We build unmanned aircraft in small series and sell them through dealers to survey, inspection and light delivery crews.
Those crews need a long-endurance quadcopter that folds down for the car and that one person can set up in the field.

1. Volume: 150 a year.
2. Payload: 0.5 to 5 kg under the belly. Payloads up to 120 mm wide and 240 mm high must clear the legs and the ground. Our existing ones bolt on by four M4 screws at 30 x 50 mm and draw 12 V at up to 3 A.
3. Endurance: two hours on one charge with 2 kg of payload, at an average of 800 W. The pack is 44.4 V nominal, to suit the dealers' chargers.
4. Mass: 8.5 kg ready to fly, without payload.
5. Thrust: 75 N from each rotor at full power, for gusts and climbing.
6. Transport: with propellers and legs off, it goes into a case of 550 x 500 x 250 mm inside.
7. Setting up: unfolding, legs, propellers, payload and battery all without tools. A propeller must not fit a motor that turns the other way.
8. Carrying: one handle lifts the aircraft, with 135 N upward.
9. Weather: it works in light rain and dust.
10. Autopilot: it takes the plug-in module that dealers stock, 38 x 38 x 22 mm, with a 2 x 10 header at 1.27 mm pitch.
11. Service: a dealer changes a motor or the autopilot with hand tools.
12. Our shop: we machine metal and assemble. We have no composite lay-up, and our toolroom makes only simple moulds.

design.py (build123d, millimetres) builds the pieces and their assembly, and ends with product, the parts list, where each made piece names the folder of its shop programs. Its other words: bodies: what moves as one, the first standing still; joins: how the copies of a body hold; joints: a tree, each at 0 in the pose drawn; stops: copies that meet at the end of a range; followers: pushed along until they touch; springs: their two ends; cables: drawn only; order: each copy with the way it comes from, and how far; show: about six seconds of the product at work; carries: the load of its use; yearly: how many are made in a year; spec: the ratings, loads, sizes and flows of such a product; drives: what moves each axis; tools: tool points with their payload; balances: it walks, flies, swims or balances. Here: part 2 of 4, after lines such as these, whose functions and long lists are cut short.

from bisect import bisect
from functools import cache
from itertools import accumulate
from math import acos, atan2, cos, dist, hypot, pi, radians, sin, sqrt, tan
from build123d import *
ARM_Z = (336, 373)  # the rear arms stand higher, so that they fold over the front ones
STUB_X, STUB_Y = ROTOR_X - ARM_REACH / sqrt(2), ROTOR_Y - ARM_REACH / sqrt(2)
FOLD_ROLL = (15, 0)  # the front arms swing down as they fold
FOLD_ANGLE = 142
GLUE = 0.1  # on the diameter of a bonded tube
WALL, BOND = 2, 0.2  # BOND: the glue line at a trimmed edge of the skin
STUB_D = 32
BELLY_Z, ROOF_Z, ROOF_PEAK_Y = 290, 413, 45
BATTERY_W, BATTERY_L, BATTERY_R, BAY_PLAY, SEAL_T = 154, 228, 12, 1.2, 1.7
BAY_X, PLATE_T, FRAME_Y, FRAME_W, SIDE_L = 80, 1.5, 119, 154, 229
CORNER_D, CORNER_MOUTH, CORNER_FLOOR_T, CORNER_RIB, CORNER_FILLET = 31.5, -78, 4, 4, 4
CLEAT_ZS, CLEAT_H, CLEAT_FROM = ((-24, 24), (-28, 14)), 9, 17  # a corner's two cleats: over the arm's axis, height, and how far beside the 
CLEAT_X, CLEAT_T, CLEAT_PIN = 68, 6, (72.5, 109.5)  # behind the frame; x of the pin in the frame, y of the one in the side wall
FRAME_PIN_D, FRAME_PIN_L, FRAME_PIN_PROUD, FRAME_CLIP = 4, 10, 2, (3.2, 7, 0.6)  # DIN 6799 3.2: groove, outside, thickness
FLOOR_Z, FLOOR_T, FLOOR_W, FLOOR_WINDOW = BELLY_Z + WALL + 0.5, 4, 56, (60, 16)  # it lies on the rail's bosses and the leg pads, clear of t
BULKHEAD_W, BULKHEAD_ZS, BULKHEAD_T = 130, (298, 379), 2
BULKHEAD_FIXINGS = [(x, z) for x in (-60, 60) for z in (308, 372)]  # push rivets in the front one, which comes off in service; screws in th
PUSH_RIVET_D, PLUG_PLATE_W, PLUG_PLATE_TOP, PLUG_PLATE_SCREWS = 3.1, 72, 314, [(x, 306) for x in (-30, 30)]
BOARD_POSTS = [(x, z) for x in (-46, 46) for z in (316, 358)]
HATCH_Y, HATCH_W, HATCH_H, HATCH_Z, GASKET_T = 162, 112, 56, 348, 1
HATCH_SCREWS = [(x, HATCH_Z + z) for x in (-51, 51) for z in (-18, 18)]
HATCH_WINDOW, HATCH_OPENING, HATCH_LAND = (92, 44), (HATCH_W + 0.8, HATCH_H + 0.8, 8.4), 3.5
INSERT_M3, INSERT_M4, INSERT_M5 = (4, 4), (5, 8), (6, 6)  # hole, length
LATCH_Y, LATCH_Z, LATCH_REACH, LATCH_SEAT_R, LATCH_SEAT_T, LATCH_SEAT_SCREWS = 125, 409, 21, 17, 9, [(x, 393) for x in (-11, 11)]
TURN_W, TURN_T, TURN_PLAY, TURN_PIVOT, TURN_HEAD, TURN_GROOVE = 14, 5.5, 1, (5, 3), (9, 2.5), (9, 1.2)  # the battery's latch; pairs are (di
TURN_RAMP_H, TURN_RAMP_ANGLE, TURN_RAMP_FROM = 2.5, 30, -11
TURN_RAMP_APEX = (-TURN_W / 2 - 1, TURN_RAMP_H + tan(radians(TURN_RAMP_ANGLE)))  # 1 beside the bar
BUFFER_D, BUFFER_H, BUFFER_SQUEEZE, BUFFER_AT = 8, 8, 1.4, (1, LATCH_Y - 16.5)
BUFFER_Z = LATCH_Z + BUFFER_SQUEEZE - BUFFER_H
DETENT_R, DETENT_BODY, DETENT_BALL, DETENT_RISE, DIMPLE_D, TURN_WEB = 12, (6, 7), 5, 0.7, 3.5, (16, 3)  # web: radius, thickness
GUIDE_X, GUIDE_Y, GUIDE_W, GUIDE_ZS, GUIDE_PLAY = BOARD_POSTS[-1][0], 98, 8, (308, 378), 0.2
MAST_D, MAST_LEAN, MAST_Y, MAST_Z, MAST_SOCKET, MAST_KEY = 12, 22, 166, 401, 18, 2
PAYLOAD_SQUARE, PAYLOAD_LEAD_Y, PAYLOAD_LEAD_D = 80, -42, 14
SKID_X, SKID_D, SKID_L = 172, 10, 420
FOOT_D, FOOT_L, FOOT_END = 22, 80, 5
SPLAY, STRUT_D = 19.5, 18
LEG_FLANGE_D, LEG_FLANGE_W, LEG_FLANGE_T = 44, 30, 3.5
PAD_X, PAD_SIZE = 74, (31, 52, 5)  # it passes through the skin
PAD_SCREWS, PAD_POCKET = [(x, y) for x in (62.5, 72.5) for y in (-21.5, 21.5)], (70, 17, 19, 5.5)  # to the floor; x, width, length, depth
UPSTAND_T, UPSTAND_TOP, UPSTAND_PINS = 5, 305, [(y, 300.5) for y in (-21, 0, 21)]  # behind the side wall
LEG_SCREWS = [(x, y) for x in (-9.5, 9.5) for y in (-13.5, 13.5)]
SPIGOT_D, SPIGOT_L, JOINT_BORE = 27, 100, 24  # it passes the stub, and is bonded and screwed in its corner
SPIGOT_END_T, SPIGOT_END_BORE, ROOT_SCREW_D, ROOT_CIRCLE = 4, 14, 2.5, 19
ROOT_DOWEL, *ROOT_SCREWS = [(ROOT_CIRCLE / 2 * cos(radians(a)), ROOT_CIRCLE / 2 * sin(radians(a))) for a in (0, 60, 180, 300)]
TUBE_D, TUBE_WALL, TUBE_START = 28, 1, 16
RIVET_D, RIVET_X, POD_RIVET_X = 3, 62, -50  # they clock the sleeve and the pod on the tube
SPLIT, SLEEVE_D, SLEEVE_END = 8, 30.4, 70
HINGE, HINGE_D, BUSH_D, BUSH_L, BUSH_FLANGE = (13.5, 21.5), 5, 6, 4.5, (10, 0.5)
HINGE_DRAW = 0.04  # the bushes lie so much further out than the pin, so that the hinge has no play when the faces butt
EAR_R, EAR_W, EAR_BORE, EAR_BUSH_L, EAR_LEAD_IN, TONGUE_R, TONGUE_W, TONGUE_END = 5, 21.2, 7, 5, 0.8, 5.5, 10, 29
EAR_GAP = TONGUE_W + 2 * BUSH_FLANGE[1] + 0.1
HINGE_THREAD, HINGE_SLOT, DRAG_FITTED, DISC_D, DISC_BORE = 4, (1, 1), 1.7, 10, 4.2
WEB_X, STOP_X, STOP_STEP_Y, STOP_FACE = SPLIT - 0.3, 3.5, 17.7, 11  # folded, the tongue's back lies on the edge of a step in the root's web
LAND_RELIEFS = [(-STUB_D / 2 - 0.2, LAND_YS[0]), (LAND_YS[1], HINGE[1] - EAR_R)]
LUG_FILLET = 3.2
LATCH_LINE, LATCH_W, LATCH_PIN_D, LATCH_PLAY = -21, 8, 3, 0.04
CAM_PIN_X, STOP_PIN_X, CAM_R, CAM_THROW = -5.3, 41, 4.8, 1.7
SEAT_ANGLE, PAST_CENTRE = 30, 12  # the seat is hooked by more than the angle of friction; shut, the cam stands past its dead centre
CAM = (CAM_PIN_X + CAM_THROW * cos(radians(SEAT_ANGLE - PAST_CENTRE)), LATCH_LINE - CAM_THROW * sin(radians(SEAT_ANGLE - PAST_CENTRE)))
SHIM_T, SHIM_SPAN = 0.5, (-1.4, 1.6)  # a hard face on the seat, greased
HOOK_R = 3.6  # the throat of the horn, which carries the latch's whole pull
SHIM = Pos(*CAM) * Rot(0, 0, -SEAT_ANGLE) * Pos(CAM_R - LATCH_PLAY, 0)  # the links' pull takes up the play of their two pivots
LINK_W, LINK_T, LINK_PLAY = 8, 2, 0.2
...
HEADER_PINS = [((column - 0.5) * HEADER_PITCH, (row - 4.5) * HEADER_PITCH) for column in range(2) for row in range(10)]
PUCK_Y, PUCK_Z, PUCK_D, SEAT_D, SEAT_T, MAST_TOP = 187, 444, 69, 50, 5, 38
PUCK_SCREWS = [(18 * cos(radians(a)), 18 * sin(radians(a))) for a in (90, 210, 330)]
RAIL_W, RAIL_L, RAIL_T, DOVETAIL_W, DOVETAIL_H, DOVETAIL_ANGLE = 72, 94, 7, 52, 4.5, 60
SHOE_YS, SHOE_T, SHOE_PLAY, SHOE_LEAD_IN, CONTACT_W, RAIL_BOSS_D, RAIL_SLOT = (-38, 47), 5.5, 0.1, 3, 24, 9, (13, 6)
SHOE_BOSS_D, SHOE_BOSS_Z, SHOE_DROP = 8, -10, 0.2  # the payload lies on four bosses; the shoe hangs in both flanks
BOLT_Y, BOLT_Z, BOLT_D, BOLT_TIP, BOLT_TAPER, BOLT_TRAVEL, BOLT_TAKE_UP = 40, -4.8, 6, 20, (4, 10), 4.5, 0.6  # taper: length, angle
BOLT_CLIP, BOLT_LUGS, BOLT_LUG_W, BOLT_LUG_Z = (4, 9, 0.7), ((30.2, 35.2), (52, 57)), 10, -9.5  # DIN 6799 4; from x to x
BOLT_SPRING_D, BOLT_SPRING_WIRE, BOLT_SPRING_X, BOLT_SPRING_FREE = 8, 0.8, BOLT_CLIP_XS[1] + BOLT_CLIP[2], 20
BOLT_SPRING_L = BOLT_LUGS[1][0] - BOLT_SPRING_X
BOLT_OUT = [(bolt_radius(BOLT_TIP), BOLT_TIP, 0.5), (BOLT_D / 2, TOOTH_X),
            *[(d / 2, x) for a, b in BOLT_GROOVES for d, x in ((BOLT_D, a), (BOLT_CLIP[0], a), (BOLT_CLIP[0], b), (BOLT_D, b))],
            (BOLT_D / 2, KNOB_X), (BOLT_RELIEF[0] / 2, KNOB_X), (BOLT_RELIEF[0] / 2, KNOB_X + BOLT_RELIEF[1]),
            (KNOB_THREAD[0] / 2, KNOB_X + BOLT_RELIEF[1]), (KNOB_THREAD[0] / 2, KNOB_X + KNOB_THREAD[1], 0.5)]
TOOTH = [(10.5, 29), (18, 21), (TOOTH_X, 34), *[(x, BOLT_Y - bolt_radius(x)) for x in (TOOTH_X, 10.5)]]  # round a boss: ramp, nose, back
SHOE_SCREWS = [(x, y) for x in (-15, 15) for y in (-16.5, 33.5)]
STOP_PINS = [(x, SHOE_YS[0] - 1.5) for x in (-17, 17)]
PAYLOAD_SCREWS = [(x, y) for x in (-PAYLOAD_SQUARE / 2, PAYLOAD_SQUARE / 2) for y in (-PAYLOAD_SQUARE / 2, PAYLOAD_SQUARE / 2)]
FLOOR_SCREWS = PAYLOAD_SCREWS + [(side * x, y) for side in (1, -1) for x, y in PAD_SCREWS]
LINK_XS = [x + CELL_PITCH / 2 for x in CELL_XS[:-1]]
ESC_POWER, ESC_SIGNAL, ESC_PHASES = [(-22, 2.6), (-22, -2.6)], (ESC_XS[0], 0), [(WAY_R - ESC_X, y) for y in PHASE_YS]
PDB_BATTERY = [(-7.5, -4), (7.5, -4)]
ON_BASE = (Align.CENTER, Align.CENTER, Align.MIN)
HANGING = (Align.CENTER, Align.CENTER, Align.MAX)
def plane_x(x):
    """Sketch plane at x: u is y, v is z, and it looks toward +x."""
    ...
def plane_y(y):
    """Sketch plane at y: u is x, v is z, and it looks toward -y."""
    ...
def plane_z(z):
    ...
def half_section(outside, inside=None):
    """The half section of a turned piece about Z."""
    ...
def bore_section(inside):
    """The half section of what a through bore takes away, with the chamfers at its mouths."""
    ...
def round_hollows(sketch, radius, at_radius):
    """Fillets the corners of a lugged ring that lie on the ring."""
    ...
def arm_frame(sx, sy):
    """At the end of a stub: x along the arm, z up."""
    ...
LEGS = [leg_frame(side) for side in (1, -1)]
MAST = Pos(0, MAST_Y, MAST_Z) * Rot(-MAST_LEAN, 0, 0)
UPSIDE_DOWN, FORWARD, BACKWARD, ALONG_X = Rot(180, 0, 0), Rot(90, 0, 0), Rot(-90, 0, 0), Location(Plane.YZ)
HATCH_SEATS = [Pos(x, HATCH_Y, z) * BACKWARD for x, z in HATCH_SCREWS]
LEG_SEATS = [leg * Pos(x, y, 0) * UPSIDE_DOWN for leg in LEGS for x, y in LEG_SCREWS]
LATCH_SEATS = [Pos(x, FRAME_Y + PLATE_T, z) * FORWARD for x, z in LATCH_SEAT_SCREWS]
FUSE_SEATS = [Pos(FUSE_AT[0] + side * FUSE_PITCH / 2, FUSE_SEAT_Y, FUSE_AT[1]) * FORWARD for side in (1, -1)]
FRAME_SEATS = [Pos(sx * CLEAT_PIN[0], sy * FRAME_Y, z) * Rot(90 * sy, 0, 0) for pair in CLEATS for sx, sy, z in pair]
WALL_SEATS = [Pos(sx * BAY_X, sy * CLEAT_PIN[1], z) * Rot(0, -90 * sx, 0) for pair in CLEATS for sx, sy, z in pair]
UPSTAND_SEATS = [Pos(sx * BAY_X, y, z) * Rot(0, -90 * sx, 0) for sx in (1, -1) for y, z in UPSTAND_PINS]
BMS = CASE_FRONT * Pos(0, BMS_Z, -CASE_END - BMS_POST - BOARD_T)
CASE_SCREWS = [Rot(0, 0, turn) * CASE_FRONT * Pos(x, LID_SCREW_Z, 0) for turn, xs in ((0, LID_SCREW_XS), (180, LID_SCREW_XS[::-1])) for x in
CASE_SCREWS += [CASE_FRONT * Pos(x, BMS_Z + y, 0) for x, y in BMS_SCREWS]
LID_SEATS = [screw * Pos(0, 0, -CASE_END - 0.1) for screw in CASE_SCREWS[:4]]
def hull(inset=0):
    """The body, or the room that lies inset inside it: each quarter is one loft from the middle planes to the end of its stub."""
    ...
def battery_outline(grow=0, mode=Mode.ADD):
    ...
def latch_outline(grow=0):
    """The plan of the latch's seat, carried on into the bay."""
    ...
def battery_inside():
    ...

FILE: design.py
def root_places(side):
    """The holes for a root's screws and its dowel in a right-hand corner, as (y, z) across the arm."""
    roll = Rot(0, 0, 90 + side * (90 + FOLD_ROLL[side > 0]))
    return [tuple((roll * Pos(*place)).position)[:2] for place in (*ROOT_SCREWS, ROOT_DOWEL)]


def corner_section(side):
    """The socket and the two ribbed cleats of a right-hand corner, across the arm."""
    with BuildSketch() as section:
        Circle(CORNER_D / 2)
        for z in CLEAT_ZS[side > 0]:
            start = Vector(side * (CLEAT_FROM + CLEAT_H / 2), z)
            SlotCenterPoint(start + Vector(side * CLEAT_FROM, 0), start, CLEAT_H)
            SlotCenterPoint(start / 2, start, CORNER_RIB)
        offset(amount=LUG_FILLET)
        offset(amount=-LUG_FILLET)
    return section.sketch


def make_corner(side):
    """Takes a right-hand arm's root, and passes its moment by two cleats to the side wall and the frame; x along the arm."""
    to_arm, outer, back = arm_frame(1, side).inverse(), BAY_X + PLATE_T, FRAME_Y + PLATE_T
    *screws, dowel = root_places(side)
    with BuildPart() as corner:
        with BuildSketch(plane_x(CORNER_MOUTH)):
            add(corner_section(side))
        extrude(amount=CORNER_IN[0][1] - CORNER_MOUTH)
        with BuildSketch(Plane(to_arm * Pos(0, 0, ARM_Z[side > 0]))) as plan:
            outline = [(outer, 0), (STUB_X, 0), (STUB_X, back + CLEAT_T), (CLEAT_X, back + CLEAT_T), (CLEAT_X, back), (outer, back)]
            Polygon(*[(x, side * y) for x, y in outline[::side]], align=None)
            fillet(plan.vertices().sort_by_distance((outer, side * back))[0], CORNER_FILLET)
        extrude(amount=2 * STUB_D, both=True, mode=Mode.INTERSECT)
        revolve(ALONG_X * bore_section(CORNER_IN), Axis.X, mode=Mode.SUBTRACT)
        with Locations(plane_x(-SPIGOT_L)):
            with Locations(screws):
                Hole(ROOT_SCREW_D / 2, CORNER_FLOOR_T + 1)  # M2.5
            with Locations(dowel):
                Hole(1.49, CORNER_FLOOR_T + 1)
        with Locations([to_arm * seat for seat in FRAME_SEATS + WALL_SEATS if seat.position.X > 0 and seat.position.Y * side > 0]):
            Cylinder(FRAME_PIN_D / 2 - 0.01, PLATE_T + 2 * CLEAT_T, align=HANGING, mode=Mode.SUBTRACT)
    return corner.part


def make_front_right_corner():
    return make_corner(-1)


def make_front_left_corner():
    return mirror(make_corner(-1), Plane.XZ)


def make_rear_right_corner():
    return make_corner(1)


def make_rear_left_corner():
    return mirror(make_corner(1), Plane.XZ)


def make_leg_pad():
    """Comes up through the skin; it is screwed under the floor, and its upstand is pinned and bonded behind the side wall."""
    pocket_x, *pocket, pocket_depth = PAD_POCKET
    with BuildPart() as pad:
        with BuildSketch(plane_z(FLOOR_Z)) as plan, Locations((PAD_X, 0)):
            RectangleRounded(*PAD_SIZE)
        extrude(amount=-20)
        split(bisect_by=Plane(LEGS[0]))
        with BuildSketch(plane_z(FLOOR_Z)):
            add(plan.sketch_local)
            with Locations((BAY_X + PLATE_T, 0)):
                Rectangle(UPSTAND_T, PAD_SIZE[1], align=(Align.MIN, Align.CENTER), mode=Mode.INTERSECT)
        extrude(amount=UPSTAND_TOP - FLOOR_Z)
        with BuildSketch(plane_z(FLOOR_Z)), Locations((pocket_x, 0)):
            RectangleRounded(*pocket, 4.2)
        extrude(amount=-pocket_depth, mode=Mode.SUBTRACT)
        with Locations(LEG_SEATS[:4]):
            Cylinder(2, 9.5, align=HANGING, mode=Mode.SUBTRACT)  # M4
        with Locations(UPSTAND_SEATS[:len(UPSTAND_PINS)]):
            Cylinder(FRAME_PIN_D / 2 - 0.01, FRAME_PIN_L, align=HANGING, mode=Mode.SUBTRACT)
        with Locations(plane_z(FLOOR_Z)), Locations(PAD_SCREWS):
            Hole(2)  # M4
    return pad.part


def make_latch_seat():
    """Is screwed behind the rear frame on the bench, and goes with it into a notch of the skin."""
    bay_end = BATTERY_L / 2 + BAY_PLAY
    with BuildPart() as seat:
        with BuildSketch(plane_z(LATCH_Z)) as plan:
            add(latch_outline())
            Rectangle(BATTERY_W, 2 * bay_end, mode=Mode.SUBTRACT)
        extrude(amount=-LATCH_SEAT_T)
        with BuildSketch(plane_z(LATCH_Z)):  # this lug stops the latch, both shut and open
            add(plan.sketch_local)
            with Locations((-TURN_W / 2, LATCH_Y - TURN_W / 2)):
                Rectangle(LATCH_REACH, LATCH_REACH, align=(Align.MAX, Align.MAX), mode=Mode.INTERSECT)
        extrude(amount=TURN_T - 1)
        with Locations((0, FRAME_Y + PLATE_T, LATCH_Z - LATCH_SEAT_T)):
            Box(2 * LATCH_SEAT_R - 2, INSERT_M4[1] + 2, 12, align=(Align.CENTER, Align.MIN, Align.MAX))
        with Locations(Pos(0, LATCH_Y, LATCH_Z), *LATCH_SEATS):
            Cylinder(INSERT_M4[0] / 2, INSERT_M4[1] + 2, align=HANGING, mode=Mode.SUBTRACT)
        with Locations((0, LATCH_Y + DETENT_R, LATCH_Z)):
            Cylinder(DETENT_BODY[0] / 2 + GLUE, DETENT_BODY[1] + DETENT_RISE, align=HANGING, mode=Mode.SUBTRACT)
    return seat.part


def make_tail_frame():
    """Lies behind the skin round the hatch, and holds the mast."""
    with BuildPart() as frame:
        with BuildSketch(plane_y(HATCH_Y - WALL)):
            with Locations((0, HATCH_Z)):
                RectangleRounded(HATCH_W + 2 * HATCH_LAND, HATCH_H + 2 * HATCH_LAND, 8 + HATCH_LAND)
        extrude(amount=-30)
        with BuildSketch(plane_y(HATCH_Y)):
            with Locations(HATCH_SCREWS):
                Circle(4.5)
        extrude(amount=6.5)
        with Locations(MAST * Pos(0, 0, -MAST_SOCKET - 2)):
            Cylinder(MAST_D / 2 + 2.2, 30, align=ON_BASE)
        with Locations((0, HATCH_Y + 6, HATCH_Z + HATCH_H / 2 + 2)):
            Box(10, 16, 25, align=ON_BASE)
        add(hull(WALL + BOND), mode=Mode.INTERSECT)
        with BuildSketch(plane_y(HATCH_Y)):
            with Locations((0, HATCH_Z)):
                RectangleRounded(*HATCH_OPENING)
        extrude(amount=-30, mode=Mode.SUBTRACT)
        with BuildSketch(plane_y(HATCH_Y)):
            with Locations((0, HATCH_Z)):
                RectangleRounded(*HATCH_WINDOW, 4)
        extrude(amount=WALL, mode=Mode.SUBTRACT)
        with Locations(MAST * Pos(0, 0, 2)):
            CounterBoreHole(4, (MAST_D + GLUE) / 2, MAST_SOCKET + 2, MAST_SOCKET + 15)
        with Locations(MAST * Pos(0, MAST_D / 2, -MAST_SOCKET)):
            Box(MAST_KEY - GLUE, 3, 2 * MAST_KEY - 0.4)  # clocks the mast
        with Locations(HATCH_SEATS):
            Cylinder(INSERT_M3[0] / 2, 5.5, align=HANGING, mode=Mode.SUBTRACT)
    return frame.part


def make_hatch():
    # Service hatch in the tail
    face = plane_y(HATCH_Y + GASKET_T)
    with BuildPart() as hollow:
        with BuildSketch(face):
            with Locations((0, HATCH_Z)):
                RectangleRounded(HATCH_W - 2 * WALL, HATCH_H - 2 * WALL, 8 - WALL)
            with Locations(HATCH_SCREWS):
                Circle(5.5, mode=Mode.SUBTRACT)
        extrude(amount=-30)
        add(hull(WALL), mode=Mode.INTERSECT)
    with BuildPart() as hatch:
        with BuildSketch(face):
            with Locations((0, HATCH_Z)):
                RectangleRounded(HATCH_W, HATCH_H, 8)
        extrude(amount=-30)
        add(hull(), mode=Mode.INTERSECT)
        add(hollow.part, mode=Mode.SUBTRACT)
        with Locations([seat * Pos(0, 0, 24) for seat in HATCH_SEATS]):
            CounterBoreHole(1.7, 3.2, 24 - GASKET_T - WALL, 25)
    return hatch.part


def make_hatch_gasket():
    with BuildPart() as gasket:
        with BuildSketch():
            RectangleRounded(HATCH_W, HATCH_H, 8)
            RectangleRounded(*HATCH_WINDOW, 4, mode=Mode.SUBTRACT)
            with Locations([(x, z - HATCH_Z) for x, z in HATCH_SCREWS]):
                Circle(1.7, mode=Mode.SUBTRACT)
        extrude(amount=1.5 * GASKET_T)  # squeezed by a third
    return gasket.part


def make_floor():
    """The beam between the legs: it carries the battery and the payload."""
    with BuildPart() as floor:
        with BuildSketch() as outline:
            Rectangle(BATTERY_W + 1, FLOOR_W)
            with GridLocations(PAYLOAD_SQUARE, 0, 2, 1):
                SlotCenterToCenter(PAYLOAD_SQUARE, 13, rotation=90)
            fillet([v for v in outline.vertices() if abs(abs(v.Y) - FLOOR_W / 2) < 1e-3], 3)
            SlotOverall(*FLOOR_WINDOW, mode=Mode.SUBTRACT)  # clears the gate mark of the battery case
        extrude(amount=FLOOR_T)
        with Locations(plane_z(FLOOR_T)), Locations(FLOOR_SCREWS):
            CounterSinkHole(2.25, 4.5, counter_sink_angle=90)
    return floor.part


def make_cover_plate(holes, notch=None):
    # Shuts an end of the bay, and keeps spray off the boards behind it
    with BuildPart() as plate:
        with BuildSketch():
            with Locations((0, sum(BULKHEAD_ZS) / 2)):
                RectangleRounded(BULKHEAD_W, BULKHEAD_ZS[1] - BULKHEAD_ZS[0], 5)
            for diameter, places in holes:
                with Locations(places):
                    Circle(diameter / 2, mode=Mode.SUBTRACT)
            if notch:
                with Locations((0, BULKHEAD_ZS[0])):
                    RectangleRounded(*notch, mode=Mode.SUBTRACT)
        extrude(amount=BULKHEAD_T)
    return plate.part


def make_bulkhead():
    """Carries no lead, and goes on last, round the plug's plate; the holes over the standoffs' screws lie under the guides."""
    notch = (PLUG_PLATE_W + 0.6, 2 * (PLUG_PLATE_TOP + 0.3 - BULKHEAD_ZS[0]), 3.3)
    return make_cover_plate([(4, BULKHEAD_FIXINGS), (6.4, BOARD_POSTS)], notch)


def make_rear_bulkhead():
    return make_cover_plate([(3.4, BULKHEAD_FIXINGS + CARRIER_POSTS)])


def make_plug_plate():
    """Holds the battery's plug on the front frame, so that its leads are fitted on the bench."""
    with BuildPart() as plate:
        with BuildSketch():
            with Locations((0, BULKHEAD_ZS[0])):
                RectangleRounded(PLUG_PLATE_W, PLUG_PLATE_TOP - BULKHEAD_ZS[0], 3, align=(Align.CENTER, Align.MIN))
            for diameter, places in ((3.4, PLUG_PLATE_SCREWS), (GROMMET[0], [(x, PLUG_Z) for x in PLUG_SCREW_XS])):
                with Locations(places):
                    Circle(diameter / 2, mode=Mode.SUBTRACT)
            with Locations((0, PLUG_Z)):
                SlotOverall(*PLUG_SLOT, mode=Mode.SUBTRACT)
        extrude(amount=BULKHEAD_T)
    return plate.part


def make_puck_seat():
    mast = Pos(0, -PUCK_Y, -PUCK_Z) * MAST
    with BuildPart() as seat:
        revolve(half_section([(SEAT_D / 2, -SEAT_T, 1.5), (SEAT_D / 2, 0)]), Axis.Z)
        with Locations(mast * Pos(0, 0, MAST_TOP)):
            Cylinder(MAST_D / 2, 5.5, align=ON_BASE)
            Cylinder((MAST_D - 2 - GLUE) / 2, 14, align=HANGING)
            with Locations((0, MAST_D / 2 - 0.75)):
                Box(MAST_KEY - GLUE, 1.3, 2 * MAST_KEY - 0.4)  # clocks the seat
            Hole(4, 30)  # passes the receiver's plug
        with Locations(plane_z(-SEAT_T).rotated((180, 0, 0))), Locations([(x, -y) for x, y in PUCK_SCREWS]):
            CounterBoreHole(1.45, 2.5, 2.6)
    return seat.part


def dovetail(width, height):
    """Across the rail: widest at the floor of its groove."""
    foot = width / 2 - height / tan(radians(DOVETAIL_ANGLE))
    return Plane.XZ * Face(Wire.make_polygon([(-width / 2, DOVETAIL_H), (-foot, DOVETAIL_H - height), (foot, DOVETAIL_H - height),
                                              (width / 2, DOVETAIL_H)]))


def make_payload_rail():
    with BuildPart() as rail:
        with BuildSketch() as outline:
            Rectangle(RAIL_W, RAIL_L)
            with GridLocations(0, PAYLOAD_SQUARE, 1, 2):
                SlotCenterToCenter(PAYLOAD_SQUARE, RAIL_L - PAYLOAD_SQUARE)
            with Locations((BOLT_LUGS[1][1], BOLT_Y)):
                RectangleRounded(RAIL_W / 2, RAIL_L - PAYLOAD_SQUARE, 2, align=(Align.MAX, Align.CENTER))  # this ear runs on to the bolt's outer lug
            fillet([v for v in outline.vertices() if abs(abs(v.X) - RAIL_W / 2) < 1e-3 and abs(v.Y) < PAYLOAD_SQUARE / 2], 3.2)
        extrude(amount=RAIL_T)
        extrude(dovetail(DOVETAIL_W, DOVETAIL_H), RAIL_L, both=True, mode=Mode.SUBTRACT)
        for start, end in BOLT_LUGS:
            with Locations((start, BOLT_Y)):
                Box(end - start, BOLT_LUG_W, -BOLT_LUG_Z, align=(Align.MIN, Align.CENTER, Align.MAX))
        with Locations(plane_z(RAIL_T)), Locations(PAYLOAD_SCREWS):
            Cylinder(RAIL_BOSS_D / 2, FLOOR_Z - BELLY_Z, align=ON_BASE)  # through the skin to the floor
            Hole(2)  # M4 on an 80 square
        with BuildSketch(), Locations((0, PAYLOAD_LEAD_Y)):
            SlotOverall(*RAIL_SLOT)  # passes the lead's plug
        extrude(amount=RAIL_T, mode=Mode.SUBTRACT)
        with Locations(STOP_PINS):
            Hole(1.49)
        with Locations(Plane.YZ), Locations((BOLT_Y, BOLT_Z)):
            Hole(BOLT_D / 2 + 0.05)
    return rail.part


def make_payload_shoe():
    underside = DOVETAIL_H - SHOE_PLAY / 2 - SHOE_T
    with BuildPart() as shoe:
        extrude(Pos(0, SHOE_YS[1], -SHOE_PLAY / 2) * dovetail(DOVETAIL_W - 3 * SHOE_PLAY, SHOE_T), SHOE_YS[1] - SHOE_YS[0], dir=(0, -1, 0))
        with BuildSketch() as plan:
            with Locations((0, SHOE_YS[0])):
                Rectangle(DOVETAIL_W - 1.2, 2 * RAIL_L, align=(Align.CENTER, Align.MIN))  # takes the feather off the flanks
            chamfer(plan.vertices().group_by(Axis.Y)[0], SHOE_LEAD_IN)
            with Locations((0, SHOE_YS[0])):
                RectangleRounded(CONTACT_W + 0.2, 14.2, 2.6, mode=Mode.SUBTRACT)
        extrude(amount=RAIL_T, both=True, mode=Mode.INTERSECT)
        with BuildSketch(plane_z(DOVETAIL_H)) as shoe_pocket:
            with Locations((0, sum(SHOE_YS) / 2 + 4)):
                RectangleRounded(19, 68, 4.5)
                RectangleRounded(34, 34, 4.5)
            fillet([v for v in shoe_pocket.vertices() if abs(abs(v.X) - 9.5) < 1e-3 and abs(v.Y - sum(SHOE_YS) / 2 - 4) < 20], 2)
        extrude(amount=-3.5, mode=Mode.SUBTRACT)
        with BuildSketch(plane_z(underside)) as tooth:
            Polygon(*TOOTH, align=None)
            fillet(tooth.vertices().sort_by(Axis.X)[:3], 2)
            with Locations(SHOE_SCREWS):
                Circle(SHOE_BOSS_D / 2)
        extrude(amount=SHOE_BOSS_Z - underside)
        with Locations(SHOE_SCREWS):
            Hole(2)  # M4 on 30 x 50, for the payload
    return shoe.part


def make_payload_bolt():
    return make_turned(BOLT_OUT)


def make_bolt_spring():
    return make_ring(BOLT_SPRING_D, BOLT_SPRING_D - 2 * BOLT_SPRING_WIRE, 0, BOLT_SPRING_L)

# ================================================================ fold joint
def make_fold_root():
    (hinge_x, hinge_y), tilt = HINGE, radians(SEAT_ANGLE)
    seat = (SHIM * Pos(SHIM_T, 0)).position
    seat_x = lambda y: seat.X + (y - seat.Y) * tan(tilt)
    with BuildPart() as root:
        with BuildSketch(Plane.YZ) as flange:
            Circle(STUB_D / 2)
            Rectangle(hinge_y + EAR_R, EAR_W, align=(Align.MIN, Align.CENTER))
            Rectangle(-HORN_Y, LEDGE_W, align=(Align.MAX, Align.CENTER))
            round_hollows(flange, LUG_FILLET, STUB_D / 2)
        extrude(amount=SPLIT)
        revolve(ALONG_X * half_section(ROOT_SPIGOT), Axis.X)
        with BuildSketch():
            with Locations((SPLIT, hinge_y)):
                Rectangle(hinge_x - SPLIT, 2 * EAR_R, align=(Align.MIN, Align.CENTER))
            with Locations(HINGE):
                Circle(EAR_R)
        extrude(amount=EAR_W / 2, both=True)
        with Locations((WEB_X, STUB_D / 4, 0)):
            Box(20, 20, EAR_GAP, align=(Align.MIN, Align.MIN, Align.CENTER), mode=Mode.SUBTRACT)
        with BuildSketch(plane_x(hinge_x + EAR_R - EAR_LEAD_IN)), Locations((hinge_y, 0)):
            Rectangle(4 * EAR_R, EAR_GAP)
        extrude(amount=EAR_LEAD_IN, taper=-45, mode=Mode.SUBTRACT)
        for start, end in LAND_RELIEFS:
            with Locations((WEB_X, start, 0)):
                Box(SPLIT - WEB_X, end - start, 2 * STUB_D, align=(Align.MIN, Align.MIN, Align.CENTER), mode=Mode.SUBTRACT)
        with BuildSketch(plane_x(STOP_X)), Locations((STOP_STEP_Y, 0)):
            RectangleRounded(20, EAR_GAP, 2.1, align=(Align.MIN, Align.CENTER))
        extrude(amount=SPLIT, mode=Mode.SUBTRACT)
        with Locations([(SPLIT / 2, LEDGE_Y - 10, side * (LATCH_W / 2 + 5)) for side in (-1, 1)]):
            Box(20, 20, 10, mode=Mode.SUBTRACT)  # the links lie on these ledges
        with Locations((SPLIT, LEDGE_Y)):
            Box(HORN_END - SPLIT, LEDGE_Y - HORN_Y, LATCH_W, align=(Align.MIN, Align.MAX, Align.CENTER))
        with BuildSketch() as hook:
            Polygon((-10, LEDGE_Y), (-10, -30), (seat_x(-30), -30), (seat_x(LEDGE_Y), LEDGE_Y), align=None)
            fillet(hook.vertices().sort_by(Axis.X)[-1], HOOK_R)
        extrude(amount=LATCH_W, both=True, mode=Mode.SUBTRACT)
        revolve(ALONG_X * bore_section(ROOT_IN), Axis.X, mode=Mode.SUBTRACT)
        with Locations(HINGE):
            Hole(EAR_BORE / 2)  # alike in both ears, so that the root serves both hands
        with Locations(plane_x(-SPIGOT_L)):
            with Locations(ROOT_SCREWS):
                Hole(ROOT_SCREW_D / 2 + 0.2, SPIGOT_END_T + 1)
            with Locations(ROOT_DOWEL):
                Hole(1.51, SPIGOT_END_T + 1)
    return root.part


def make_fold_sleeve():
    hinge_x, hinge_y = HINGE
    corner = (STOP_X - hinge_x, EAR_R)  # the back of the tongue meets this corner of the root when the arm is folded
    back = atan2(corner[1], corner[0]) + acos(TONGUE_R / hypot(*corner)) - radians(FOLD_ANGLE)
    shoulder = (hinge_x + TONGUE_R * cos(back), hinge_y + TONGUE_R * sin(back))
    tongue_foot, lug_foot = STUB_D / 2 + 0.2, -SLEEVE_D / 2 - 0.2
    nose = (shoulder[0] + STOP_FACE * sin(back), shoulder[1] - STOP_FACE * cos(back))
    heel = (nose[0], tongue_foot)
    with BuildPart() as sleeve:
        with BuildSketch(plane_x(SPLIT)) as hinge_ring:
            Circle(STUB_D / 2)
            Rectangle(hinge_y + TONGUE_R + 1, TONGUE_W, align=(Align.MIN, Align.CENTER))
            round_hollows(hinge_ring, LUG_FILLET, STUB_D / 2)
        extrude(amount=TONGUE_END - SPLIT)
        with BuildSketch(plane_x(LUG_START)) as latch_ring:
            Circle(SLEEVE_D / 2)
            Rectangle(-HORN_Y, LATCH_W, align=(Align.MAX, Align.CENTER))
            round_hollows(latch_ring, LUG_FILLET, SLEEVE_D / 2)
        extrude(amount=SLEEVE_END - LUG_START)
        with BuildSketch() as side:
            with BuildLine():
                Polyline((SPLIT, hinge_y), (SPLIT, -tongue_foot), (LUG_START - 5, -tongue_foot), (LUG_START - 5, lug_foot), (LUG_X, lug_foot),
                         (LUG_X, -STUB_D), (SLEEVE_END + 5, -STUB_D), (SLEEVE_END + 5, tongue_foot), heel, nose, shoulder)
                RadiusArc(shoulder, (SPLIT, hinge_y), -TONGUE_R)
            make_face()
            fillet([side.vertices().sort_by_distance(p)[0] for p in (heel, (LUG_X, lug_foot))], LUG_FILLET)
        extrude(amount=STUB_D, both=True, mode=Mode.INTERSECT)
        revolve(ALONG_X * half_section(SLEEVE_NECK), Axis.X)
        revolve(ALONG_X * half_section(SLEEVE_PILOT), Axis.X)
        revolve(ALONG_X * bore_section(SLEEVE_IN), Axis.X, mode=Mode.SUBTRACT)
        with Locations((hinge_x + HINGE_DRAW, hinge_y)):
            Hole(BUSH_D / 2)
        with Locations((RIVET_X, 0)):
            Hole(RIVET_D / 2)
        with Locations(plane_x(SLEEVE_END)), Locations((LATCH_LINE, 0)):
            Hole(2.05, SLEEVE_END - LUG_START)
    return sleeve.part


def make_latch_shim():
    with BuildPart() as shim:
        with Locations((0, SHIM_SPAN[0])):
            Box(SHIM_T, SHIM_SPAN[1] - SHIM_SPAN[0], LATCH_W, align=(Align.MIN, Align.MIN, Align.CENTER))
    return shim.part


def make_latch_link():
    with BuildPart() as link:
        with BuildSketch():
            with Locations(((CAM_PIN_X + TRUNNION_X) / 2, 0)):
                SlotCenterToCenter(TRUNNION_X - CAM_PIN_X, LINK_W)
            with Locations((CAM_PIN_X, 0), (STOP_PIN_X, 0)):
                Circle(LATCH_PIN_D / 2 - 0.01, mode=Mode.SUBTRACT)
            with Locations((TRUNNION_X, 0)):
                Circle((JOURNAL_D + LATCH_PLAY) / 2, mode=Mode.SUBTRACT)
        extrude(amount=LINK_T)
    return link.part


def make_latch_trunnion():
    with BuildPart() as trunnion:
        revolve(half_section(TRUNNION_OUT), Axis.Z)
        with Locations(Plane.YZ):
            Hole(2)  # M4
    return trunnion.part


def make_latch_lever():
    toe_y, over_horn, over_lug, throat_r, heel = LATCH_LINE - LATCH_PIN_D / 2, HORN_Y - 2.1, LATCH_LINE - DISC_D / 2 - 0.4, 1.6, radians(HEEL_ANGLE)
    heel_top = (CAM[0] - CAM_R * cos(heel), CAM[1] - CAM_R * sin(heel))  # the heel is cut back to clear the stub when the lever is open
    back = [(heel_top[0] + (heel_top[1] - LEVER_BACK) * tan(heel), LEVER_BACK), (20, LEVER_BACK), (LEVER_END - 16, -29.8), (LEVER_END, -28.6)]
    belly = [(LEVER_END, over_lug), (52, over_lug), (49, toe_y), (38, toe_y), (35, LEVER_BELLY), (23, LEVER_BELLY), (14, over_horn)]
    throat_y = over_horn + throat_r
    throat_x = CAM[0] + sqrt((CAM_R + throat_r) ** 2 - (throat_y - CAM[1]) ** 2)
    with BuildPart() as lever:
        with BuildSketch() as side:
            Polygon(heel_top, *back, *belly, (throat_x, over_horn), (throat_x, throat_y), CAM, align=None)
            with Locations(CAM):
                Circle(CAM_R)
            with Locations((throat_x, throat_y)):
                Circle(throat_r, mode=Mode.SUBTRACT)  # clears the tip of the horn
            for corner, radius in ((back[0], 4), (back[-1], 1), (belly[0], 1), (belly[1], 2), (belly[4], 2), (belly[6], 8)):
                fillet(side.vertices().sort_by_distance(corner)[0], radius)
        extrude(amount=LATCH_W / 2, both=True)
        for (start, end), floor in ((PAWL_SLOT[:2], LEVER_BACK - 1), (PAWL_SLOT[1:], PAWL_ROOF_Y)):
            with BuildSketch(plane_y(floor)), Locations(((start + end) / 2, 0)):
                SlotCenterToCenter(end - start, PAWL_SLOT_W)
            extrude(amount=floor - LATCH_LINE, mode=Mode.SUBTRACT)
        with Locations(Pos(*PAWL_SPRING_AT) * BACKWARD):
            Cylinder(PAWL_SPRING_D / 2 + 0.1, PAWL_SPRING_L, align=ON_BASE, mode=Mode.SUBTRACT)
        with Locations((CAM_PIN_X, LATCH_LINE)):
            Hole((LATCH_PIN_D + LATCH_PLAY) / 2)
        with Locations(PAWL_PIVOT):
            Hole(PAWL_PIN_D / 2)  # for a coiled spring pin
    return lever.part


def make_safety_pawl():
    with BuildPart() as pawl:
        with BuildSketch():
            Polygon(*PAWL_OUTLINE, align=None)
            with Locations(PAWL_PIVOT):
                Circle(PAWL_PIN_D / 2 + 0.05, mode=Mode.SUBTRACT)
        extrude(amount=PAWL_T)
    return pawl.part


def make_pawl_spring():
    return make_ring(PAWL_SPRING_D, PAWL_SPRING_D - 2 * PAWL_SPRING_WIRE, 0, PAWL_SPRING_L)


def make_turned(outside, inside=None):
    with BuildPart() as piece:
        revolve(half_section(outside, inside), Axis.Z)
    return piece.part


def make_hinge_pin():
    with BuildPart() as pin:
        revolve(half_section(HINGE_PIN_OUT), Axis.Z)
        with Locations((0, 0, HINGE_PIN_OUT[-1][1])):
            Box(2 * EAR_BORE, *HINGE_SLOT, align=HANGING, mode=Mode.SUBTRACT)  # holds the pin while its nut is set
    return pin.part


# ================================================================ pod and motor
def pod_loft(inset=0):
    with BuildPart() as body:
        for x, half_w, bottom, top in POD_ROWS[:-1] if inset else POD_ROWS:
            shrink = inset * hypot(1, max(x, 0) / 30)  # more where the nose slopes
            with BuildSketch(plane_x(x)), Locations((0, (bottom + top) / 2)):
                Ellipse(half_w - shrink, (top - bottom) / 2 - shrink)
        loft()
    return body.part


def pod_hollow():
    """The room under the motor, with the bosses and ribs that stand in it: the core of the pod's mould."""
    room = pod_loft(POD_WALL) + Pos(0, 0, POD_TOP - 3) * Box(100, 100, 20, align=ON_BASE)
    with BuildPart() as hollow:
        with BuildSketch(plane_z(POD_TOP + 10)):
            with BuildLine():
                side = Spline(POD_OPENING)
                mirror(side, Plane.XZ)
                for x, y in (POD_OPENING[0], POD_OPENING[-1]):
                    Line((x, y), (x, -y))
            make_face()
        extrude(amount=-40, taper=2 * DRAFT)
        add(room, mode=Mode.INTERSECT)
        with Locations([(x, y, POD_RIM) for x, y in MOTOR_SCREWS]):
            Cone(5.85, 5.55, 24, align=HANGING, mode=Mode.SUBTRACT)
        with Locations([(ESC_X + x, y, ESC_Z) for x, y in ESC_SCREWS]):
            Cone(2.7, 2.4, 18, align=HANGING, mode=Mode.SUBTRACT)
            Cylinder(0.85, 7, align=HANGING)
        with BuildSketch(plane_z(ESC_Z), mode=Mode.PRIVATE) as ribs, Locations([(ESC_X + ESC_XS[1] + 2.5, y) for y in (-9.3, 9.3)]):
            Rectangle(8, 1.6)
        extrude(ribs.sketch, -12, taper=-2 * DRAFT, mode=Mode.SUBTRACT)
    return hollow.part


def pod_socket():
    """The seat of the arm's tube, and the way for the leads behind it."""
    mouth, depth = POD_ROWS[0][0], TUBE_END - POD_ROWS[0][0]
    with BuildPart() as socket:
        with Locations(plane_x(mouth)):
            Cone(TUBE_D / 2 + 0.02 + depth * tan(radians(DRAFT)), TUBE_D / 2 + 0.02, depth, align=ON_BASE)
        with Locations(plane_x(TUBE_END)), Locations((0, -1.5)):
            Cone(10.5, 10.3, 6, align=ON_BASE)
    return socket.part


def pod_pins():
    """The ways for the motor's screws, the rivet's hole and the drain, which pins form from below."""
    seat, seat_z = LIMITER_FLANGE[0] / 2 + 0.1, LIMITER_OUT[1][1]
    way = make_turned([(seat + 0.25, -16), (seat, seat_z), ((LIMITER_D + GLUE) / 2 + 0.03, seat_z), ((LIMITER_D + GLUE) / 2, POD_RIM)])
    holes = [Pos(*place) * make_turned([(d / 2, -16), (d / 2, -12)]) for place, d in (((POD_RIVET_X, 0), RIVET_D), (POD_DRAIN, POD_DRAIN_D))]
    return [Pos(x, y) * way for x, y in MOTOR_SCREWS] + holes


def pod_outside():
    body = pod_loft()
    with BuildPart() as outside:
        add(body)
        with BuildSketch(Plane.XZ):
            Polygon((COVER_BEND_X, POD_RIM), (40, POD_RIM), (40, 40), (COVER_BEND_X - 20, 40),
                    (COVER_BEND_X - 20, POD_RIM + 20 * tan(radians(COVER_SLOPE))), align=None)
        extrude(amount=40, both=True, mode=Mode.SUBTRACT)
    return outside.part


def make_pod():
    outside, ways = pod_outside(), [pod_hollow(), pod_socket(), *pod_pins()]
    with BuildPart() as pod:
        add(outside)
        for way in ways:
            add(way, mode=Mode.SUBTRACT)
    return pod.part


def cover_flat():
    """The level part of the pod's cover, from the start of its bend."""
    start = (COVER_BEND_X + (COVER_R + COVER_T) * tan(radians(COVER_SLOPE / 2)), COVER_TAIL[0][1])
    with BuildSketch() as flat:
        with BuildLine():
            side = Spline(start, *COVER_EDGE)
            mirror(side, Plane.XZ)
            for x, y in (start, COVER_EDGE[-1]):
                Line((x, y), (x, -y))
        make_face()
        with Locations(MOTOR_SCREWS):
            Circle(LIMITER_PILOT[0] / 2 + 0.1, mode=Mode.SUBTRACT)
        with Locations((WAY_R, 0)):
            SlotOverall(PHASE_SLOT[0] + 0.4, PHASE_SLOT[1] + 0.4, rotation=90, mode=Mode.SUBTRACT)
    return flat.sketch


def make_pod_cover():
    flat = cover_flat()
    bend = Pos(flat.vertices().sort_by(Axis.X)[0].X, 0, POD_TOP + COVER_R)
    with BuildPart() as cover:
        extrude(Pos(0, 0, POD_RIM) * flat, COVER_T, dir=(0, 0, 1))
        revolve(cover.faces().filter_by(Plane.YZ).sort_by(Axis.X)[0], Axis(bend.position, (0, 1, 0)), COVER_SLOPE)
        with BuildSketch(Plane(bend * Rot(0, COVER_SLOPE, 0) * Pos(0, 0, -COVER_R - COVER_T))):
            Polygon(*[(-run, y) for run, y in COVER_TAIL], *[(-run, -y) for run, y in COVER_TAIL[::-1]], align=None)
        extrude(amount=COVER_T)
    return cover.part


def make_motor_sleeve():
    return make_turned(LIMITER_OUT, LIMITER_IN)


def make_motor_base():
    with BuildPart() as base:
        revolve(half_section(BASE_OUT, BASE_IN), Axis.Z)
        with BuildSketch(plane_z(STATOR_Z - 2)):
            Circle(HUB_R[1])
            Circle(HUB_R[0], mode=Mode.SUBTRACT)
        extrude(amount=STATOR_H + 2, mode=Mode.SUBTRACT)
        with Locations((0, WAY_R), (0, -WAY_R)):
            Hole(AIR_HOLE_D / 2)
        with BuildSketch(plane_z(KIDNEY_Z)):
            for middle in (0, 180):
                SlotArc(Edge.make_circle(WAY_R, start_angle=middle - KIDNEY_ANGLE, end_angle=middle + KIDNEY_ANGLE), HUB_R[1] - HUB_R[0] - 0.4)
        extrude(amount=STATOR_H, mode=Mode.SUBTRACT)
        with BuildSketch(plane_z(DISH_Z)):
            Circle(DISH_R[1])
            Circle(DISH_R[0], mode=Mode.SUBTRACT)
        extrude(amount=5, mode=Mode.SUBTRACT)
        with BuildSketch(plane_z(POD_TOP)), Locations((WAY_R, 0)):
            SlotOverall(*PHASE_SLOT, rotation=90)  # for the phase plug
        extrude(amount=KIDNEY_Z - POD_TOP, mode=Mode.SUBTRACT)
        with BuildSketch(plane_z(POD_TOP)):
            with Locations((0, WAY_R + 10), (0, -WAY_R - 10)):
                SlotCenterToCenter(20, AIR_HOLE_D + 2, rotation=90)  # cooling air comes in here
        extrude(amount=2.5, mode=Mode.SUBTRACT)
        with BuildSketch(plane_z(POD_TOP)), Locations((AIR_WINDOW[0], 0)):
            RectangleRounded(BASE_OUT[3][0], AIR_WINDOW[1], 4.2, align=(Align.MIN, Align.CENTER))
        extrude(amount=AIR_WINDOW[2] - POD_TOP, mode=Mode.SUBTRACT)
        with Locations([Pos(x, y, POD_TOP) * UPSIDE_DOWN for x, y in MOTOR_SCREWS]):
            CounterBoreHole(2, LIMITER_PILOT[0] / 2 + 0.05, LIMITER_PILOT[1], 9.5)  # M4
    return base.part


def make_motor_shaft():
    with BuildPart() as shaft:
        revolve(half_section(SHAFT_OUT), Axis.Z)
        Hole(2.5)
        with Locations((0, 0, SHAFT_OUT[0][1])):
            Cylinder(3, 12, align=ON_BASE, mode=Mode.SUBTRACT)  # M6
        with Locations(LOCK_SCREWS):
            Hole(1.5)  # M3
    return shaft.part


def make_bearing_spacer():
    return make_turned(SPACER_OUT, SPACER_IN)


def make_flux_ring():
    return make_turned(CAN_OUT, CAN_IN)


def make_rotor_bell():
    with BuildPart() as bell:
        revolve(half_section(BELL_OUT, BELL_IN), Axis.Z)
        with BuildSketch(plane_z(BELL_ZS[0])):
            with PolarLocations(VENT_R + VENT_W / 2, VENTS):
                SlotCenterToCenter(VENT_W, VENT_W)  # the fins between the vents are a radial fan
        extrude(amount=-VENT_H, mode=Mode.SUBTRACT)
        with Locations(LOCK_SCREWS):
            Hole(1.7)
    return bell.part


# ================================================================ propeller lock
def make_lock_cup():
    with BuildPart() as cup:
        revolve(half_section(CUP_OUT, CUP_IN), Axis.Z)
        (inner, start), (outer, end) = KEYHOLE
        with Locations([Rot(0, 0, turn) * Pos(start, 0, BUTTON_Z - KEYHOLE_DROP) * ALONG_X for turn in (0, 180)]):
            Cone(inner, outer, end - start, align=ON_BASE, mode=Mode.SUBTRACT)
        with Locations((0, 0, BUTTON_Z)):
            Box(2 * CUP_D, KEYHOLE_SLOT, 10, align=ON_BASE, mode=Mode.SUBTRACT)
        with Locations(plane_z(CUP_FLOOR)), Locations(CUP_SCREWS):
            CounterSinkHole(1.7, 3.4, counter_sink_angle=90)
        with Locations(KEEPERS):
            Hole(KEY_HOLE_D / 2)
    return cup.part


def make_lock_cup_ccw():
    return mirror(make_lock_cup(), Plane.XZ)


def make_lock_hub():
    with BuildPart() as hub:
        revolve(half_section(HUB_OUT), Axis.Z)
        with Locations(Plane.YZ), Locations((0, BUTTON_Z)):
            Hole(BUTTON_D / 2)
        with Locations(plane_z(PROP_Z)):
            with Locations(LOCK_SCREWS):
                Hole(1.5)  # M3
            with Locations(KEEPERS):
                Hole(KEEPER_D / 2 - 0.01)
    return hub.part


def make_lock_hub_ccw():
    return mirror(make_lock_hub(), Plane.XZ)


def make_lock_button():
    return make_turned(BUTTON_OUT)


def make_lock_spring():
    return make_ring(SPRING_D, SPRING_D - 2 * SPRING_WIRE, 0, SPRING_L)


def make_propeller_cap():
    with BuildPart() as cap:
        revolve(half_section(CAP_OUT), Axis.Z)
        with Locations(plane_z(PROP_SCREW_Z + 5)), Locations(LOCK_SCREWS):
            CounterBoreHole(1.7, 3, 5)
    return cap.part


def blade_section(hand, radius, chord, thickness, pitch, trail, height):
    """A cambered section with a blunt trailing edge, which is a plain oval at the root."""
    foil, turn = min(radius / 70, 1) ** 2, radians(pitch)
    sides = []
    for side in (1, -1):
        points = []
        for k in range(7):
            x, full = cos(k * pi / 7), sin(k * pi / 7)  # x is 1 at the leading edge
            u, v = (x - 0.05) * chord / 1.9, side * thickness / 2 * full * (1 + 0.5 * foil * x) / (1 + 0.1 * foil) + 0.04 * foil * chord * (0.5 - x * x)
            points.append((radius, -hand * (u * cos(turn) - v * sin(turn) - trail), PROP_Z + PROP_HUB_T / 2 + height + u * sin(turn) + v * cos(turn)))
        sides.append(points)
    upper, lower = sides
    return Wire([Edge.make_spline(upper[::-1] + lower[1:], parameters=list(range(13))), Edge.make_line(lower[-1], upper[-1])])


def make_propeller(hand):
    # A bought carbon propeller, 30 x 10: bore 10, four holes on a 20 circle
    blade = Solid.make_loft([blade_section(hand, *row) for row in BLADE_ROWS])
    with BuildPart() as propeller:
        with Locations((0, 0, PROP_Z)):
            Cylinder(PROP_HUB_D / 2 + 2, PROP_HUB_T, align=ON_BASE)
        with PolarLocations(0, 2):
            add(blade)
        Hole(PROP_BORE / 2)
        with Locations(LOCK_SCREWS):
            Hole(1.6)
    return propeller.part


# ================================================================ landing gear
def make_leg_socket():
    with BuildPart() as socket:
        revolve(half_section(SOCKET_OUT, SOCKET_IN), Axis.Z)
        Box(LEG_FLANGE_W, 2 * LEG_FLANGE_D, 100, mode=Mode.INTERSECT)
        with Locations([Pos(x, y, -LEG_FLANGE_T) * Rot(180, 0, 0) for x, y in LEG_SCREWS]):
            CounterSinkHole(2.25, 4.5, counter_sink_angle=90)
        with Locations(Plane.YZ), Locations((0, LEG_PIN_Z)):
            Hole(1.49)
    return socket.part


def make_leg_plug():
    with BuildPart() as plug:
        revolve(half_section(PLUG_OUT, PLUG_IN), Axis.Z)
        with Locations((0, 0, LEG_PIN_Z - 2)):
            Box(STRUT_D, 3.1, 10, align=ON_BASE, mode=Mode.SUBTRACT)  # takes the socket's cross pin
    return plug.part


def make_leg_collar():
    return make_turned(COLLAR_OUT, COLLAR_IN)


def make_tee():
    with BuildPart() as tee:
        revolve(half_section(TEE_OUT), Axis.Z)
        revolve(half_section(TEE_IN), Axis.Z, mode=Mode.SUBTRACT)
        with Locations((0, 0, TEE_SEAT)):
            Cone(0, TEE_DRILL / 2, TEE_DRILL_POINT, align=HANGING, mode=Mode.SUBTRACT)
        with Locations(Plane.XZ):
            Hole(SKID_D / 2 + GLUE)
    return tee.part


def make_foot():
    with BuildPart() as foot:
        Cylinder(FOOT_D / 2, FOOT_L, align=ON_BASE)
        fillet(foot.edges().filter_by(GeomType.CIRCLE), 4)
        Cylinder((SKID_D + GLUE) / 2, FOOT_L - FOOT_END, align=ON_BASE, mode=Mode.SUBTRACT)
    return foot.part


# ================================================================ battery
def case_hollow():
    """The room inside the battery case: the core of its mould."""
    roof_z = NICHE_Z + CASE_END
    with BuildPart() as hollow:
        with BuildSketch(plane_z(LID_Z)):
            battery_inside()
        extrude(amount=BATTERY_Z + CASE_SIDE - LID_Z, taper=DRAFT)
        with BuildSketch(plane_z(BATTERY_Z)), Locations((0, -BATTERY_L / 2)):
            RectangleRounded(NICHE[0] + 2 * CASE_SIDE, NICHE[1] + 2 * CASE_SIDE, NICHE[2] + CASE_SIDE)
        extrude(amount=roof_z - BATTERY_Z, taper=2 * DRAFT, mode=Mode.SUBTRACT)
    return hollow.part

def make_battery_case(drilled=True):
    hollow = case_hollow()
    with BuildPart() as case:
        with BuildSketch(plane_z(LID_Z)):
            battery_outline()
        extrude(amount=BATTERY_Z - LID_Z, taper=DRAFT)
        fillet(case.edges().group_by(Axis.Z)[0], 2)
        add(hollow, mode=Mode.SUBTRACT)
        with BuildSketch(plane_z(BATTERY_Z)), Locations((0, -BATTERY_L / 2)):
            RectangleRounded(*NICHE)  # for the plug in the bay
        extrude(amount=NICHE_Z - BATTERY_Z, taper=2 * DRAFT, mode=Mode.SUBTRACT)
        with Locations((0, PLUG_Y, NICHE_Z)):
            Box(SOCKET_NOSE[0] + 0.4, SOCKET_NOSE[1] + 0.4, 2 * CASE_END + 1, mode=Mode.SUBTRACT)
            with Locations([(x, 0) for x in SOCKET_SCREW_XS]):
                Hole(1.7, CASE_END + 1)
        if drilled:
            with Locations(CASE_SCREWS):
                CounterSinkHole(1.7, 3.4, CASE_END + 1, 90)
    return case.part


def make_battery_lid():
    with BuildPart() as hollow:
        with BuildSketch(plane_z(LID_Z)):
            battery_inside()
        extrude(amount=ROOF_Z - LID_Z)
        add(hull(WALL), mode=Mode.INTERSECT)
        with Locations([(0, y, HANDLE_ZS[0] - LID_PAD) for y in HANDLE_FEET]):
            Box(HANDLE_FOOT[0] + 10, HANDLE_FOOT[1] + 10, 20, align=ON_BASE, mode=Mode.SUBTRACT)
        with Locations([(0, y, HANDLE_ZS[0] - 12) for y in LID_RIB_YS]):
            Box(BATTERY_W, CASE_END, 20, align=ON_BASE, mode=Mode.SUBTRACT)  # ribs that take the handle's pull to the sides
        with Locations(WINDOW * Pos(0, 0, -LID_PAD)):
            Box(WINDOW_W + 6, WINDOW_L + 6, 20, align=ON_BASE, mode=Mode.SUBTRACT)
        with Locations(POWER_BUTTON * Pos(0, 0, -LID_PAD)):
            Cylinder(9.5, 20, align=ON_BASE, mode=Mode.SUBTRACT)
        with Locations((0, LATCH_Y, LATCH_Z - TURN_PLAY - LID_PAD)):
            Cylinder(LATCH_REACH + 3, 20, align=ON_BASE, mode=Mode.SUBTRACT)
        with Locations((*BUFFER_AT, BUFFER_Z - WALL)):
            Cylinder(BUFFER_D / 2 + 2.5, 20, align=ON_BASE, mode=Mode.SUBTRACT)
        with Locations([(x, side * (BATTERY_L / 2 - CASE_END), LID_Z) for x in LID_SCREW_XS for side in (-1, 1)]):
            Box(12, 12, 8, align=ON_BASE, mode=Mode.SUBTRACT)
    with BuildPart() as lid:
        with BuildSketch(plane_z(LID_Z)):
            battery_outline()
        extrude(amount=ROOF_Z + 5 - LID_Z)
        add(hull(), mode=Mode.INTERSECT)
        add(hollow.part, mode=Mode.SUBTRACT)
        with Locations([(x, side * (LUG_Y - 3), LID_Z) for x in LID_SCREW_XS for side in (-1, 1)]):
            Box(12, 6, 11, align=HANGING)  # lugs inside the case
        with Locations(LID_SEATS):
            Hole(INSERT_M3[0] / 2, 7)
        with Locations([(0, y, HANDLE_ZS[0]) for y in HANDLE_FEET]):
            Box(HANDLE_FOOT[0] + 1.2, HANDLE_FOOT[1] + 0.4, 10, align=ON_BASE, mode=Mode.SUBTRACT)
            Hole(2.25, 10)
        with BuildSketch(WINDOW * Pos(0, 0, -WINDOW_T)):
            RectangleRounded(WINDOW_W + 0.4, WINDOW_L + 0.4, 2.2)
        extrude(amount=5, mode=Mode.SUBTRACT)
        with Locations(WINDOW):
            Box(WINDOW_W - 6, WINDOW_L - 6, 12, mode=Mode.SUBTRACT)
        with Locations(POWER_BUTTON * Pos(0, 0, 3)):
            CounterBoreHole(6.05, 7.2, 3, 10)
        with Locations((0, LATCH_Y, LATCH_Z - TURN_PLAY)):
            Cylinder(LATCH_REACH + 0.5, 10, align=ON_BASE, mode=Mode.SUBTRACT)
        with Locations((*BUFFER_AT, BUFFER_Z)):
            Cylinder(BUFFER_D / 2 + 0.4, 10, align=ON_BASE, mode=Mode.SUBTRACT)  # with room to bulge
    return lid.part


def make_handle():
    (front, rear), (bottom, top), (foot_w, foot_l) = HANDLE_YS, HANDLE_ZS, HANDLE_FOOT
    with BuildPart() as handle:
        with BuildSketch(Plane.YZ) as side:
            Polygon((front, bottom), (rear, bottom), (rear - 2, top), (front + 5, top), align=None)
            fillet(side.vertices().group_by(Axis.Y)[-1], 16)
            with BuildSketch(mode=Mode.SUBTRACT) as grip:
                Polygon((front + foot_l, bottom), (rear - foot_l, bottom), (rear - foot_l + 3, top - HANDLE_T), (front + foot_l, top - HANDLE_T),
                        align=None)
                fillet(grip.vertices().group_by(Axis.Y)[-1], 10)
        extrude(amount=HANDLE_W, both=True)
        with BuildSketch(Plane.XZ):
            Polygon((-foot_w / 2, bottom), (foot_w / 2, bottom), (HANDLE_W / 2, top + 1), (-HANDLE_W / 2, top + 1), align=None)
        extrude(amount=2 * rear, both=True, mode=Mode.INTERSECT)
        fillet([e for e in handle.edges() if abs(e.center().X) > 1 and e.center().Z > bottom + 0.1], 2.5)
        with Locations([(0, y, bottom) for y in HANDLE_FEET]):
            Cylinder(INSERT_M4[0] / 2, 9.5, align=ON_BASE, mode=Mode.SUBTRACT)
    return handle.part


def make_window():
    with BuildPart() as window:
        with BuildSketch():
            RectangleRounded(WINDOW_W, WINDOW_L, 2)
        extrude(amount=WINDOW_T)
    return window.part


def make_battery_latch():
    """A quarter-turn bar: one end lies over the battery's lid, and the other props it on the seat. Its web runs on the detent's ball."""
    with BuildPart() as latch:
        with BuildSketch():
            SlotOverall(2 * LATCH_REACH, TURN_W, rotation=90)
        extrude(amount=TURN_T)
        with BuildSketch():
            Circle(TURN_WEB[0])
            with Locations((0, -DIMPLE_D)):
                Rectangle(2 * LATCH_REACH, 2 * LATCH_REACH, align=(Align.MIN, Align.MIN), mode=Mode.INTERSECT)
        extrude(amount=TURN_WEB[1])
        fillet([e for e in latch.edges().filter_by(Axis.Z) if abs(e.center().X - TURN_W / 2) < 1e-3 and abs(e.center().Y + DIMPLE_D) < 1e-3], 2.1)
        with Locations((0, 0, TURN_T)):
            CounterBoreHole(TURN_PIVOT[0] / 2 + 0.05, TURN_HEAD[0] / 2 + 0.2, TURN_T - TURN_PIVOT[1] + 0.05)
        Cylinder(TURN_GROOVE[0] / 2, TURN_GROOVE[1], align=ON_BASE, mode=Mode.SUBTRACT)  # for the friction ring
        with Locations((0, DETENT_R), (DETENT_R, 0)):
            Cone(DIMPLE_D / 2, 0, DIMPLE_D / 2, align=ON_BASE, mode=Mode.SUBTRACT)
        (x, height), run = TURN_RAMP_APEX, TURN_RAMP_APEX[1] / tan(radians(TURN_RAMP_ANGLE))
        with BuildSketch(plane_y(TURN_RAMP_FROM)):
            Polygon((x, 0), (x + run, 0), (x, height), align=None)
        extrude(amount=LATCH_REACH, mode=Mode.SUBTRACT)
        with Locations((x, TURN_RAMP_FROM)):
            Cone(run, 0, height, align=ON_BASE, mode=Mode.SUBTRACT)  # the ramp's run-out
    return latch.part


def make_battery_guide():
    """Two on each side of the bay follow the draft of the case: they, and not the plug, hold the battery."""
    (bottom, top), reach = GUIDE_ZS, BAY_X - BATTERY_W / 2 - GUIDE_PLAY
    with BuildPart() as guide:
        with BuildSketch(Plane.YZ):
            Polygon((0, bottom), (reach + (LID_Z - bottom) * tan(radians(DRAFT)), bottom), (reach, LID_Z), (1, top), (0, top), align=None)
        extrude(amount=GUIDE_W / 2, both=True)
        with BuildSketch(plane_y(0)), Locations((0, (bottom + top) / 2)):
            RectangleRounded(GUIDE_W, top - bottom, 1)
        extrude(amount=-2 * reach, taper=2, mode=Mode.INTERSECT)
    return guide.part


def make_cell_guard():
    """Insulates the tabs from the board, stops the stack from sliding forward, and carries the fuse."""
    middle = sum(GUARD_ZS) / 2
    with BuildPart() as guard:
        with BuildSketch(plane_y(GUARD_Y)), Locations((0, middle)):
            RectangleRounded(STACK_W - 2, GUARD_ZS[1] - GUARD_ZS[0], 3)
        extrude(amount=GUARD_T)
        with Locations((0, GUARD_Y, CELL_Z)):
            Box(STACK_W - 4, CELL_FRONT - GUARD_Y, GUARD_BEAM_H, align=(Align.CENTER, Align.MIN, Align.CENTER))
        with Locations([(0, GUARD_Y, z) for z in GUARD_SKIRT_ZS]):
            Box(STACK_W - 4, *GUARD_SKIRT, align=(Align.CENTER, Align.MIN, Align.CENTER))
        with BuildSketch(Plane(BMS)):  # two stiles bear on the board at its standoffs
            with Locations([(x, 0) for x, _ in BMS_SCREWS[::2]]):
                SlotCenterToCenter(dist(*BMS_SCREWS[:2]), 9, rotation=90)
            with Locations(BMS_SCREWS):
                Circle(3, mode=Mode.SUBTRACT)
        extrude(amount=BMS.position.Y - GUARD_Y + GUARD_T / 2)
        with Locations(FUSE_SEATS):
            Cylinder(INSERT_M5[0] / 2 + 2, GUARD_Y - FUSE_SEAT_Y, align=HANGING)
            Cylinder(INSERT_M5[0] / 2, INSERT_M5[1] + 0.8, align=HANGING, mode=Mode.SUBTRACT)
        with Locations(plane_y(GUARD_Y)):
            with Locations([(x, TAP_Z) for x in LINK_XS]):
                Hole(1, GUARD_T + 1)
            with Locations(STACK_LEADS):
                Hole(2.5, GUARD_T + 1)
        with Locations([(x, GUARD_Y + 1, CELL_Z) for x in LINK_XS[1::2]]):
            Hole(1, GUARD_BEAM_H)  # the lower links' taps
    return guard.part


def make_cell_link():
    with BuildPart() as link:
        with BuildSketch():
            RectangleRounded(CELL_PITCH + 6, TAB_W + 5, 1.5)
            with GridLocations(CELL_PITCH, 0, 2, 1):
                SlotOverall(TAB_W + 1, TAB_T + 0.1, rotation=90, mode=Mode.SUBTRACT)
        extrude(amount=0.5)
    return link.part


# ================================================================ circuit boards, bare
def board_outline(length, width, corner):
    with BuildSketch() as outline:
        RectangleRounded(length, width, corner)
    return outline.sketch


def controller_outline():
    with BuildSketch() as outline:
        with Locations((sum(ESC_XS) / 2, 0)):
            Rectangle(ESC_XS[1] - ESC_XS[0], ESC_W)
        with Locations((-ESC_X, 0)):
            Rectangle(*ESC_WINGS)
        fillet(outline.vertices(), 2)
    return outline.sketch


def make_board(outline, holes, *plated):
    with BuildPart() as board:
        with BuildSketch():
            add(outline)
            for diameter, places in (*holes, *plated):
                with Locations(places):
                    Circle(diameter / 2, mode=Mode.SUBTRACT)
        extrude(amount=BOARD_T)
    return board.part


ESC_BOARD = (controller_outline(), [(2.4, ESC_SCREWS)])
POWER_BOARD = (board_outline(PDB_L, PDB_W, 3), [(3.2, [(x, z - PDB_Z) for x, z in BOARD_POSTS])])
CARRIER_BOARD = (board_outline(CARRIER_L, CARRIER_W, 3), [(3.2, CARRIER_SCREWS)])
BATTERY_BOARD = (board_outline(BMS_L, BMS_W, 3), [(3.2, BMS_SCREWS)])


def make_speed_controller():
    return make_board(*ESC_BOARD, (PHASE_SOCKET_D + GLUE, ESC_PHASES))


def make_power_board():
    return make_board(*POWER_BOARD, (4.3, PDB_BATTERY), (1.85, [(x + dx, y + dy) for x, y in PDB_BATTERY for dx, dy in TERMINAL_PINS]))


def make_carrier_board():
    return make_board(*CARRIER_BOARD, (SPACER_HOLE, CONTROLLER_SCREWS), (0.7, HEADER_PINS))


def make_battery_board():
    return make_board(*BATTERY_BOARD)


# ================================================================ bought parts
def hexagon_socket(across_flats, z, depth):
    with BuildPart() as key:
        with BuildSketch(plane_z(z)):
            RegularPolygon(across_flats / 2, 6, major_radius=False)
        extrude(amount=-depth)
    return key.part
